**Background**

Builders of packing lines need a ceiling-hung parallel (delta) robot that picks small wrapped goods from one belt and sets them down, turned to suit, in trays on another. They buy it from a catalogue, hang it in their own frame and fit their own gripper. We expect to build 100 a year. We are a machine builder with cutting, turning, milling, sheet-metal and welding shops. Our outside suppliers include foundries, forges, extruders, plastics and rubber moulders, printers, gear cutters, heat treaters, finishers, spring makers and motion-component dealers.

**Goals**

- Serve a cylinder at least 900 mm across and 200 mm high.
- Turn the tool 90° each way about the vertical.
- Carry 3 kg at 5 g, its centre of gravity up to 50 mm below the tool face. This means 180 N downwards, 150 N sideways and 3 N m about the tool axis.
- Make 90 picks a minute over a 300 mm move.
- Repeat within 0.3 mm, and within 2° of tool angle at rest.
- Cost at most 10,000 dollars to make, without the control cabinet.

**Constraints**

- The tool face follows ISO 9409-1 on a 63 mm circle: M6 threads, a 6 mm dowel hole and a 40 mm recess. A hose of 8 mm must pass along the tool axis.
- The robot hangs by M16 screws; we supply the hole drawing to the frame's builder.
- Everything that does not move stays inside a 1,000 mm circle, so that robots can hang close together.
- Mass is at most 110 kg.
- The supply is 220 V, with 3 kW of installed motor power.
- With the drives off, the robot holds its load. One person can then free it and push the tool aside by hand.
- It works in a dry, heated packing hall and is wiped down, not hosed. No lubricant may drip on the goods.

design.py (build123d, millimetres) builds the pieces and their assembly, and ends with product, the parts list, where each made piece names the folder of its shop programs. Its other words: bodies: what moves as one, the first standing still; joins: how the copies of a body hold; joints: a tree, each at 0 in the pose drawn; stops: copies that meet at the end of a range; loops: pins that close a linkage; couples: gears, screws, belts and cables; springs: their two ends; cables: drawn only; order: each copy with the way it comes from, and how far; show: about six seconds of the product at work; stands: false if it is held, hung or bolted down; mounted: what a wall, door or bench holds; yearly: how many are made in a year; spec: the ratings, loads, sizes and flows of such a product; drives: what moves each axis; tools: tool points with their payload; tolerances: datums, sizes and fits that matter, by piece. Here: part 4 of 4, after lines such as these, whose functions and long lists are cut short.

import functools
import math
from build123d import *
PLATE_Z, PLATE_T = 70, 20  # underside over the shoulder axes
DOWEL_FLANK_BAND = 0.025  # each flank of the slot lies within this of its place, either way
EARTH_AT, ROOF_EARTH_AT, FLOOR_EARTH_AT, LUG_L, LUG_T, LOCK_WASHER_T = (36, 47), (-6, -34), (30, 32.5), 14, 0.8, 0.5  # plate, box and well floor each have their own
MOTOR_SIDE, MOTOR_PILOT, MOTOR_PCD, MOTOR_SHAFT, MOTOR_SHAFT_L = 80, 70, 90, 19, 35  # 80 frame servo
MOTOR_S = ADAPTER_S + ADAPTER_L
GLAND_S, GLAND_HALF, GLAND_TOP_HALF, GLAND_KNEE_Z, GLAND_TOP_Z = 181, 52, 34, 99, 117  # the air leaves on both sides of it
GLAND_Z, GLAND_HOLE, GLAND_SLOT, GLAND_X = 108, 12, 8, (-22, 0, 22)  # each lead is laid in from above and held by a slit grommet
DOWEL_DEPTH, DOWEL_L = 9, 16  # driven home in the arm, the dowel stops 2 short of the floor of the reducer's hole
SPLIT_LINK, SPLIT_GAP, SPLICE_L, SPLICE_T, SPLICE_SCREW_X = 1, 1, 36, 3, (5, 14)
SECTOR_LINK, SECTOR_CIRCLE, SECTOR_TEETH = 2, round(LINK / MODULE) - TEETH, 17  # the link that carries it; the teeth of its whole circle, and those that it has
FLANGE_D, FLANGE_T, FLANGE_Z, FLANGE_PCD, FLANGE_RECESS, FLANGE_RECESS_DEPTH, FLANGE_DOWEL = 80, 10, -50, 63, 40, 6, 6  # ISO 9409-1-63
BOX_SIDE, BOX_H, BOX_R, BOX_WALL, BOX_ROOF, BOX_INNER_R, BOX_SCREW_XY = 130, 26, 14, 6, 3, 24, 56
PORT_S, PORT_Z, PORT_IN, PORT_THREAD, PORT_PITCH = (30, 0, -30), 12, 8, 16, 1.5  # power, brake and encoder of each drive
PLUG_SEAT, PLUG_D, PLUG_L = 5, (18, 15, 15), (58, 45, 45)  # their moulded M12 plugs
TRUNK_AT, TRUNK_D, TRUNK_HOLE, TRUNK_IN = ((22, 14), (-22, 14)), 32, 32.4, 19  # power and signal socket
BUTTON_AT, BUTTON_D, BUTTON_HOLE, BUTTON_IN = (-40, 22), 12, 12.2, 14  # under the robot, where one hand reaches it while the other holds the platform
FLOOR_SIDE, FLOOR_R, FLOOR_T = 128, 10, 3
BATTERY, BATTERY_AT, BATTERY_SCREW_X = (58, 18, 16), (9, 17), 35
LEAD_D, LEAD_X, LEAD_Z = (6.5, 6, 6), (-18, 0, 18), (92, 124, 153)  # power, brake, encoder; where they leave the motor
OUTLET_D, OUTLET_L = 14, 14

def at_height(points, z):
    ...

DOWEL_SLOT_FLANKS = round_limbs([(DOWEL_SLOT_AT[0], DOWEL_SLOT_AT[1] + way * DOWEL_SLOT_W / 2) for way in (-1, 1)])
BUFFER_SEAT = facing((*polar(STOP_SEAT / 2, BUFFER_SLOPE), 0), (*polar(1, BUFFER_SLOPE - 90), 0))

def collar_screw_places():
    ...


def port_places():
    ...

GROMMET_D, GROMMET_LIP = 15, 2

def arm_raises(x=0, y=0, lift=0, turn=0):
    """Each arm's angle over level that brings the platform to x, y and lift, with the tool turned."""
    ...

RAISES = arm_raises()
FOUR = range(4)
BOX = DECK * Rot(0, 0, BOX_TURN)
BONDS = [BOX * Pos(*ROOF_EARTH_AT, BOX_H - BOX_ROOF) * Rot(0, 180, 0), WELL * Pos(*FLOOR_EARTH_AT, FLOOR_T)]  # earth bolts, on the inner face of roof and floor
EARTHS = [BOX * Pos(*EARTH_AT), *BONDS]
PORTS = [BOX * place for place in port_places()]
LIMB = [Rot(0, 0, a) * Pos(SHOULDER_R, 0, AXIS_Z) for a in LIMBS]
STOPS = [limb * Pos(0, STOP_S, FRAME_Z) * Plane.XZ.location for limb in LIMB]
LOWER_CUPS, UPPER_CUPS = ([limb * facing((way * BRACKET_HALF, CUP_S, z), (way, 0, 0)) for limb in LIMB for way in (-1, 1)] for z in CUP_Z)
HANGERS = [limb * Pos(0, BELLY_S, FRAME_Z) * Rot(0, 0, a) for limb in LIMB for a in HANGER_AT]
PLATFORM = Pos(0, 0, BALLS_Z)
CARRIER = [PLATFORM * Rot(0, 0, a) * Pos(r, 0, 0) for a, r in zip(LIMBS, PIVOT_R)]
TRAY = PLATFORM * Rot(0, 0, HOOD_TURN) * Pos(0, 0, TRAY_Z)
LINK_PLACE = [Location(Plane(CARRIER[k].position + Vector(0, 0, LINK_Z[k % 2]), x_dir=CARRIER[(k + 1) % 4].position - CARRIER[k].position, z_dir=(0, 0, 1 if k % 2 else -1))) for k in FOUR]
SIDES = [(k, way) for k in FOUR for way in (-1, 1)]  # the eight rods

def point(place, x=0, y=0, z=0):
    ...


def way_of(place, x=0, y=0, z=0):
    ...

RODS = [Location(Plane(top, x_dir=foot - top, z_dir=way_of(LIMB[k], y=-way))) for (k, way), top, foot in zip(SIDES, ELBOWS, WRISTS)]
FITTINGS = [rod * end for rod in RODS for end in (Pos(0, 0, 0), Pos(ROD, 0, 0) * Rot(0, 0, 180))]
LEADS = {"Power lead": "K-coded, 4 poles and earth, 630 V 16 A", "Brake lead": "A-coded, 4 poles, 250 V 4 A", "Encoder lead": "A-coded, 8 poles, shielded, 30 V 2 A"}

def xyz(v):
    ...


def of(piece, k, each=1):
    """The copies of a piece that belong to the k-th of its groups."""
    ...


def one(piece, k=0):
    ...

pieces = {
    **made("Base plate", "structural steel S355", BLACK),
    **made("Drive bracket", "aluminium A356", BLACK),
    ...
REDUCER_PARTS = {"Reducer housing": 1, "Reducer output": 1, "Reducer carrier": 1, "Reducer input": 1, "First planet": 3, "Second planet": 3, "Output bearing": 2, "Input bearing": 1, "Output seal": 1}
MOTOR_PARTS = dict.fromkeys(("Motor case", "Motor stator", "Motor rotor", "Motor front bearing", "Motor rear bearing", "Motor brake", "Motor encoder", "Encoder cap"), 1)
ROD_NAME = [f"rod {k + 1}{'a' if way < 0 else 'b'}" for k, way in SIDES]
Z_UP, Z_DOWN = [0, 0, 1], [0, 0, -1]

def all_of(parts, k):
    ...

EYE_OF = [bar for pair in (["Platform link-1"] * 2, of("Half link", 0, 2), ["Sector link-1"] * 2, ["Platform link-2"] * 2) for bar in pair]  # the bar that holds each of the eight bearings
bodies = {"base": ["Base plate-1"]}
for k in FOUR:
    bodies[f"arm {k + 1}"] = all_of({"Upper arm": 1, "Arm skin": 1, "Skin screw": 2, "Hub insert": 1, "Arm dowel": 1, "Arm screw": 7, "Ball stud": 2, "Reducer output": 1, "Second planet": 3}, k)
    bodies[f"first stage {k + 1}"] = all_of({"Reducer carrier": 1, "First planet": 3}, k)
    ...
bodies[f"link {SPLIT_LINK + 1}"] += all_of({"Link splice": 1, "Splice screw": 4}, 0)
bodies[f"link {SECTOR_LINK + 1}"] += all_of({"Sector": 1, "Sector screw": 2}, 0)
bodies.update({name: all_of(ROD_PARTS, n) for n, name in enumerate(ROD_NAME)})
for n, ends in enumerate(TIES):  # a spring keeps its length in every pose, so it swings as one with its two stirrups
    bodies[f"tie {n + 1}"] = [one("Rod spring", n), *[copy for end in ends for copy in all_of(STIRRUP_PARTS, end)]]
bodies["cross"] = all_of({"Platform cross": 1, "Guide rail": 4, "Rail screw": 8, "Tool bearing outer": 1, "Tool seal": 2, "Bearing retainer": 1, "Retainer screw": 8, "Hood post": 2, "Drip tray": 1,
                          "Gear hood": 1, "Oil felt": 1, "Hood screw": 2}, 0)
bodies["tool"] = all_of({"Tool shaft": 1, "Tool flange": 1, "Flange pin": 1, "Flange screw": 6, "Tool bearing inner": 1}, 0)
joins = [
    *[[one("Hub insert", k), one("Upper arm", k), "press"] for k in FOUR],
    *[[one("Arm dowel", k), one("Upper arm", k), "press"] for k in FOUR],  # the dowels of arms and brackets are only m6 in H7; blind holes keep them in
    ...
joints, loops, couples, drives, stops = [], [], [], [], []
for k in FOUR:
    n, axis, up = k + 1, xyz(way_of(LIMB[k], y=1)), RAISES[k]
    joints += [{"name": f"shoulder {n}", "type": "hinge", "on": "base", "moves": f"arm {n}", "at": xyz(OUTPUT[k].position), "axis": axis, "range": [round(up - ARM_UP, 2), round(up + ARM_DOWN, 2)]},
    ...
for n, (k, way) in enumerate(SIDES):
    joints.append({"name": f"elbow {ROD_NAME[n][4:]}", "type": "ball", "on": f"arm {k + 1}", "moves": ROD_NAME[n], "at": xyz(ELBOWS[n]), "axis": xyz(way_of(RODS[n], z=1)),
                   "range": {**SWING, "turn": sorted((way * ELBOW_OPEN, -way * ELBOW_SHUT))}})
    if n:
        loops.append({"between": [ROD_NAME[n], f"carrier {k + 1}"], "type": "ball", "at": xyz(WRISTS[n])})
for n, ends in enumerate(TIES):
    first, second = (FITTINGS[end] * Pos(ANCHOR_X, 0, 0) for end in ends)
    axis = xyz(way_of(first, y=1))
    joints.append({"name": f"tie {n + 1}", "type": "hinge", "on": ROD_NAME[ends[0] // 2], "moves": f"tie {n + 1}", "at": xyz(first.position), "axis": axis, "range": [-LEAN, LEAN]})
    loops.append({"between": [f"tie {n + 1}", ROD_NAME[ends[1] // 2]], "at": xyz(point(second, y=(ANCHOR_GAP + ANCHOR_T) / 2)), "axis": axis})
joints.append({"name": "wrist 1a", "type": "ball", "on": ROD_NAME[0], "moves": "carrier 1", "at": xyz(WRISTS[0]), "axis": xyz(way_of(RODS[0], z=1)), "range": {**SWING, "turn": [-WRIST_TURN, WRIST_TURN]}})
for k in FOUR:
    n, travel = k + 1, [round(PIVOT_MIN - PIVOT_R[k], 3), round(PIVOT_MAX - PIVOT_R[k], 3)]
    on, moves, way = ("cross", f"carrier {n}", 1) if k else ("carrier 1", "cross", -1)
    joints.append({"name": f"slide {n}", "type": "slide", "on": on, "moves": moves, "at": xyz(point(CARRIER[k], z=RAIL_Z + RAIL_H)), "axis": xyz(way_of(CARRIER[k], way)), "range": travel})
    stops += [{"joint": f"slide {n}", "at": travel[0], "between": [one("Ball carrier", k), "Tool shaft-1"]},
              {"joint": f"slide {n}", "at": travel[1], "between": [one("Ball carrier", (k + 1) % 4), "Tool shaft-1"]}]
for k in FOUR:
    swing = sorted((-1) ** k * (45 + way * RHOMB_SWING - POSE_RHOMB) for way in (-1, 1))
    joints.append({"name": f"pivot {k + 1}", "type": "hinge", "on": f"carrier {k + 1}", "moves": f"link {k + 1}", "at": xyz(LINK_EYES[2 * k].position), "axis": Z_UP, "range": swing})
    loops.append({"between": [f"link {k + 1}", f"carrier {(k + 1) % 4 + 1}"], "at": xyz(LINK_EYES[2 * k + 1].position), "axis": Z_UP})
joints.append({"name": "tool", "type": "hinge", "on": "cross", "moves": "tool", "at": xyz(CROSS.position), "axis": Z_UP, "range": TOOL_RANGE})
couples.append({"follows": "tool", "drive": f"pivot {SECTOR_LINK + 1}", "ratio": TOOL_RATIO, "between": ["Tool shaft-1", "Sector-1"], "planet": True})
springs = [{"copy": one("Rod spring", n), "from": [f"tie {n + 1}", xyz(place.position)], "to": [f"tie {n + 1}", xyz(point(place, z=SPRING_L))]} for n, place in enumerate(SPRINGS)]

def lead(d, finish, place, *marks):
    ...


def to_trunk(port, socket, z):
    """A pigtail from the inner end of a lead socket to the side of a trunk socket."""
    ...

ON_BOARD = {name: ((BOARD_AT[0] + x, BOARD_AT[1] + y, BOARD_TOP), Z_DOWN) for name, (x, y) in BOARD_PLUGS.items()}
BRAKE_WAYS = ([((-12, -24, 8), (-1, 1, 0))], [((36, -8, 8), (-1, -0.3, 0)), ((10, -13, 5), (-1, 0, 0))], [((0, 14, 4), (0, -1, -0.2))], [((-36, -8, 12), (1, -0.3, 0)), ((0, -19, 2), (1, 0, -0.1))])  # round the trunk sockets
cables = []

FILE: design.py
for k in FOUR:
    for n, (d, x, z, gland_x) in enumerate(zip(LEAD_D, LEAD_X, LEAD_Z, GLAND_X)):
        outlet, plug = MOTOR_SIDE / 2 + OUTLET_L, LIMB[k].inverse() * PORTS[3 * k + n] * Pos(0, 0, PLUG_SEAT + PLUG_L[n])
        cables.append(lead(d, "black rubber", LIMB[k], ((x, MOTOR_S + z, outlet), Z_UP), ((gland_x, MOTOR_S + z - GLAND_Z + outlet, GLAND_Z), (0, -1, 0)), ((gland_x, GLAND_S - 2 * GROMMET_LIP, GLAND_Z), (0, -1, 0)),
                           ((0.7 * gland_x - 35, 125 - 0.7 * gland_x, GLAND_Z - 3), (-1, -0.35 - gland_x / 100, 0)), (plug.position, way_of(plug, z=-1))))
    power, brake_port, signal = port_places()[3 * k:3 * k + 3]
    cables += [lead(3, "orange rubber", BOX, *to_trunk(power, TRUNK_AT[0], 2)), lead(3, "grey rubber", BOX, *to_trunk(signal, TRUNK_AT[1], -3)),
               lead(2, "red rubber", BOX, (point(brake_port, z=-PORT_IN), way_of(brake_port, z=-1)), *BRAKE_WAYS[k], ON_BOARD[f"J{k + 2}"])]
(POWER_X, POWER_Y), (SIGNAL_X, SIGNAL_Y), TRUNK_SIDE = *TRUNK_AT, TRUNK_D / 2
LUG_ENDS = [(point(place, -LUG_L, 0, LOCK_WASHER_T + 2), way_of(place, 1)) for place in (BOX.inverse() * earth for earth in EARTHS)]
cables += [lead(3, "red rubber", BOX, ((POWER_X, POWER_Y - TRUNK_SIDE, PORT_Z - 2), (0, -1, 0)), ON_BOARD["J1"]),
           lead(2, "red rubber", BOX, ((*BUTTON_AT, BUTTON_IN + 3 - PLATE_T - FLOOR_T), (0, -1, 0)), ON_BOARD["J6"]),
           lead(2, "red rubber", BOX, ((SIGNAL_X + 6, SIGNAL_Y + 5, BATTERY[2] - PLATE_T), Z_UP), ((SIGNAL_X + 6, SIGNAL_Y + 5, BOX_H - TRUNK_IN), Z_UP)),
           lead(2.5, "green rubber", BOX, ((POWER_X - 0.6 * TRUNK_SIDE, POWER_Y + 0.8 * TRUNK_SIDE, PORT_Z + 3), (-0.6, 0.8, 0)), LUG_ENDS[0]),
           lead(2.5, "green rubber", BOX, ((POWER_X + 0.6 * TRUNK_SIDE, POWER_Y - 0.8 * TRUNK_SIDE, PORT_Z + 6), (0.6, -0.8, 0)), LUG_ENDS[1]),
           lead(2.5, "green rubber", BOX, ((POWER_X - 0.8 * TRUNK_SIDE, POWER_Y + 0.6 * TRUNK_SIDE, PORT_Z - 3), (-0.8, 0.6, 0)), ((0, FLOOR_EARTH_AT[1], -4), Z_DOWN), LUG_ENDS[2])]


def put(copies, way=None, travel=None):
    step = {"put": [copies] if isinstance(copies, str) else copies}
    return step if way is None else {**step, "from": xyz(way), "travel": travel}


def group(name, *steps):
    return {"group": name, "steps": list(steps)}


def drive_steps(k):
    """A drive is built on the bench, arm and all, then lifted under the plate; there an angled key reaches the arm's screws, and the motor comes off with only the cover removed."""
    back, front = way_of(LIMB[k], y=1), way_of(LIMB[k], y=-1)
    arm = group(f"arm {k + 1}", put(one("Upper arm", k)), put(one("Arm skin", k), back, 20), put(of("Skin screw", k, 2), back, 20), put(one("Hub insert", k), front, 30), put(one("Arm dowel", k), back, 20),
                put(one("Ball stud", 2 * k), front, 20), put(one("Ball stud", 2 * k + 1), back, 20))
    return [group(f"drive {k + 1}", put(one("Drive bracket", k)), put(of("Bracket dowel", k, 2), Z_UP, 20), put(all_of(REDUCER_PARTS, k), back, 100), put(of("Reducer screw", k, 8), back, 100),
                  put(one("Adapter seal", 2 * k), back, 40), put(one("Motor adapter", k), back, 40), put(of("Adapter screw", k, 4), back, 40), put(one("Adapter seal", 2 * k + 1), back, 40), put(all_of(MOTOR_PARTS, k), back, 50),
                  put(of("Motor screw", k, 4), back, 180), put(one("Hub screw", k), Z_DOWN, 60), put(one("Access plug", k), Z_DOWN, 20),
                  put(one("Cover end plate", k), front, 30), put(of("End plate screw", k, 3), front, 30), arm, put(f"@arm {k + 1}", front, 30), put(of("Arm screw", k, 7), front, 30)),
            put(f"@drive {k + 1}", Z_DOWN, 170), put(of("Bracket screw", k, 4), Z_UP, 40),
            group(f"bumper {k + 1}", put(one("Bumper block", k)), put(one("Bumper", k), way_of(LIMB[k], -1), 20)), put(f"@bumper {k + 1}", Z_DOWN, 120), put(of("Block screw", k, 2), Z_DOWN, 70),
            group(f"stop {k + 1}", put(one("Stop block", k)), put(one("Buffer", k), way_of(STOPS[k] * BUFFER_SEAT, z=1), 20)), put(f"@stop {k + 1}", Z_UP, 40), put(of("Stop screw", k, 2), Z_UP, 40)]


def rod_steps(n):
    steps = [put(one("Rod tube", n))]
    for end in (2 * n, 2 * n + 1):
        place = FITTINGS[end]
        steps += [put(one("Cup fitting", end), way_of(place, -1), 40), put(one("Cup liner", end), way_of(place, z=1), 20),
                  group(f"stirrup {end + 1}", put(one("Anchor pin", end)), *[put(one(piece, 2 * end + side), way_of(place, y=2 * side - 1), 10) for piece in ("Anchor plate", "Anchor bush") for side in (0, 1)]),
                  put(f"@stirrup {end + 1}", way_of(place, z=1), 20), *[put(one("Anchor swivel", 2 * end + side), way_of(place, y=2 * side - 1), 15) for side in (0, 1)]]
    return [group(ROD_NAME[n], *steps), put(f"@{ROD_NAME[n]}", way_of(RODS[n], z=-1), 35)]


def link_steps(k):
    """A link is fitted with its bearings on the bench; the screws of splice and sector stay slack until the pins are in."""
    seats, first, second = way_of(LINK_PLACE[k], z=1), *EYE_OF[2 * k:2 * k + 2]
    steps = [put(first)]
    if k == SPLIT_LINK:
        steps += [put("Link splice-1", Z_UP, 10), put(second, Z_DOWN, 10), put(of("Splice screw", 0, 4), Z_UP, 15)]
    steps += [put([one("Pivot bearing outer", n), one("Pivot bearing inner", n)], seats, 10) for n in (2 * k, 2 * k + 1)]
    if k == SECTOR_LINK:
        steps += [put("Sector-1", Z_DOWN, 15), put(of("Sector screw", 0, 2), Z_UP, 15)]
    return [group(f"link {k + 1}", *steps), put(f"@link {k + 1}", Z_UP, 20)]

def platform_steps():
    steps = [put("Platform cross-1"), put(["Tool bearing outer-1", "Tool bearing inner-1"], Z_DOWN, 25), put("Bearing retainer-1", Z_DOWN, 15), put(of("Retainer screw", 0, 8), Z_DOWN, 15),
             put("Tool shaft-1", Z_UP, 30), put("Tool seal-2", Z_UP, 50), put("Tool seal-1", Z_DOWN, 10)]
    for k in FOUR:
        steps += [put(all_of({"Guide rail": 1, "Guide carriage": 1}, k), way_of(CARRIER[k], 1), 110), put(of("Rail screw", k, 2), Z_DOWN, 20)]
    steps += [put("Tool flange-1", Z_DOWN, 20), put("Flange pin-1", Z_DOWN, 20), put(of("Flange screw", 0, 6), Z_DOWN, 20)]
    steps += [put(of("Hood post", 0, 2), Z_UP, 40), put("Drip tray-1", way_of(TRAY, 1), 50)]
    for k in FOUR:
        steps += [put(one("Ball carrier", k), Z_UP, 30), put(of("Carrier screw", k, 4), Z_UP, 30)]
    steps += [put(one("Ball stud", 8 + n), way_of(CARRIER[k], y=way), 14) for n, (k, way) in enumerate(SIDES)]
    for rings, level in (("Pivot shim", (0, 2)), ("Pivot spacer", (1, 3))):
        steps += [put(of(rings, 0, 4), Z_UP, 15), *[step for k in level for step in link_steps(k)]]
    steps += [put(of("Pivot pin", 0, 4), Z_UP, 30), group("hood", put("Gear hood-1"), put("Oil felt-1", Z_DOWN, 15)), put("@hood", Z_UP, 25), put(of("Hood screw", 0, 2), Z_UP, 50)]
    return [group("platform", *steps), put("@platform", way_of(RODS[0], z=1), 35)]


def cover_steps(k):
    sides = [(n, way_of(UPPER_CUPS[n], z=1)) for n in (2 * k, 2 * k + 1)]
    return [group(f"tub {k + 1}", put(one("Cover tub", k)), *[put([one("Screw cup", n), one("Short screw cup", n)], out, 15) for n, out in sides],
                  *[put(one("Tub hanger", n), way_of(HANGERS[n], -1), 15) for n, _ in sides]),
            put(f"@tub {k + 1}", Z_DOWN, 200), *[put(of("Tub screw", n, 2), out, 20) for n, out in sides], put(of("Hanger screw", k, 2), Z_UP, 20), put(one("Cover collar", k), Z_UP, 60),
            *[put(one("Collar screw", 5 * k + n), way_of(LIMB[k] * place, z=1), 15) for n, place in enumerate(collar_screw_places())]]


def bond_steps(n):
    """The earth bolt of the box's roof or the well's floor."""
    inward = way_of(BONDS[n], z=1)
    return [put(one("Earth bolt", n), -inward, 15), put(one("Toothed washer", n + 1), inward, 12), put(one("Earth lug", n + 1), inward, 12), put(one("Earth nut", n), inward, 12)]


order = [
    put("Base plate-1"),
    *[step for k in FOUR for step in drive_steps(k)],
    *[step for k in FOUR for step in (put(one("Collar frame", k), Z_UP, 30), put(one("Gland plate", k), Z_UP, 30), put(of("Frame screw", k, 2), Z_UP, 30), put(of("Grommet", k, 3), way_of(LIMB[k], y=1), 15))],
    put("Toothed washer-1", Z_UP, 10), put("Earth lug-1", Z_UP, 10), put("Earth screw-1", Z_UP, 15),
    group("box", put("Connector box-1"), put(["Power socket-1", "Signal socket-1"], Z_UP, 25), put(of("Socket nut", 0, 2), Z_DOWN, 25), *bond_steps(0),
          *[put([one(f"{name} socket", k) for name in LEADS], way_of(PORTS[3 * k], z=1), 15) for k in FOUR]),
    put("@box", Z_UP, 30), put(of("Box screw", 0, 4), Z_UP, 40), *[put([one(f"{name} plug", k) for name in LEADS], way_of(PORTS[3 * k], z=1), 15) for k in FOUR],
    group("well", put("Well floor-1"), put(of("Standoff", 0, 4), Z_DOWN, 15), put("Brake board-1", Z_UP, 15), put(of("Board screw", 0, 4), Z_UP, 15), put("Release button-1", Z_DOWN, 25), put("Button nut-1", Z_UP, 25),
          *bond_steps(1), put("Encoder battery-1", Z_UP, 20), put(of("Battery screw", 0, 2), Z_UP, 25)),
    put("@well", Z_DOWN, 30), put(of("Floor screw", 0, 4), Z_DOWN, 20),
    *rod_steps(0), *platform_steps(), *[step for n in range(1, 8) for step in rod_steps(n)],
    *[put(one("Rod spring", n), way_of(LIMB[n // 2], 1, 0, -0.7).normalized(), 30) for n in range(8)],  # each is stretched with a hook onto its pins
    *[step for k in FOUR for step in cover_steps(k)],
]


def move(seconds, *target):
    return {"move": {f"shoulder {k + 1}": round(rest - up, 3) for k, (rest, up) in enumerate(zip(RAISES, arm_raises(*target)))}, "seconds": seconds}


product = {
    "name": "Four-arm parallel pick-and-place robot",
    "yearly": 100,
    "pieces": pieces, "bodies": bodies, "joins": joins, "joints": joints, "loops": loops, "couples": couples, "stops": stops, "drives": drives, "springs": springs, "cables": cables, "order": order,
    "tools": [{"on": "Tool flange-1", "at": xyz(point(PLATFORM, z=FLANGE_Z)), "payload_kg": 3}],
    "show": [move(0.5, -140, -50, 55, 10), move(0.4, -280, -100, 55, 30), move(0.3, -280, -100, 3, 30), move(0.3, -280, -100, 55, 30), move(0.3, -140, -50, 60, 0), move(0.3, 0, 0, 60, -30), move(0.3, 140, 50, 60, -60),
             move(0.3, 280, 100, 55, -90), move(0.3, 280, 100, 3, -90), move(0.3, 280, 100, 55, -90), move(0.4, 170, -110, 60, -30), move(0.4, 40, -280, 55, 20), move(0.3, 40, -280, 3, 20), move(0.3, 40, -280, 55, 20),
             move(0.4, 20, -140, 60, 10), move(0.4, 0, 0, 55, 0), move(0.3, 0, 0, 0, 0)],
    "stands": False, "mounted": ["Base plate-1"],
    "tolerances": {"Base plate": {"features": [{"at": xyz(p), "place": DOWEL_FLANK_BAND} for p in at_height(DOWEL_SLOT_FLANKS, (DOWEL_L - DOWEL_DEPTH) / 2)]}},
    "spec": {"grams": 85000, "volts": 220, "watts": 3000, "mates": [["Tool flange-1", f"PCD {FLANGE_PCD}"]],
             "loads": [{"on": "Tool flange-1", "newtons": 180, "way": Z_DOWN}, {"on": "Tool flange-1", "newtons": 150, "way": [1, 0, 0]}, {"joint": "tool", "newton_metres": 3}]},  # 3 kg sped up at 5 g
}
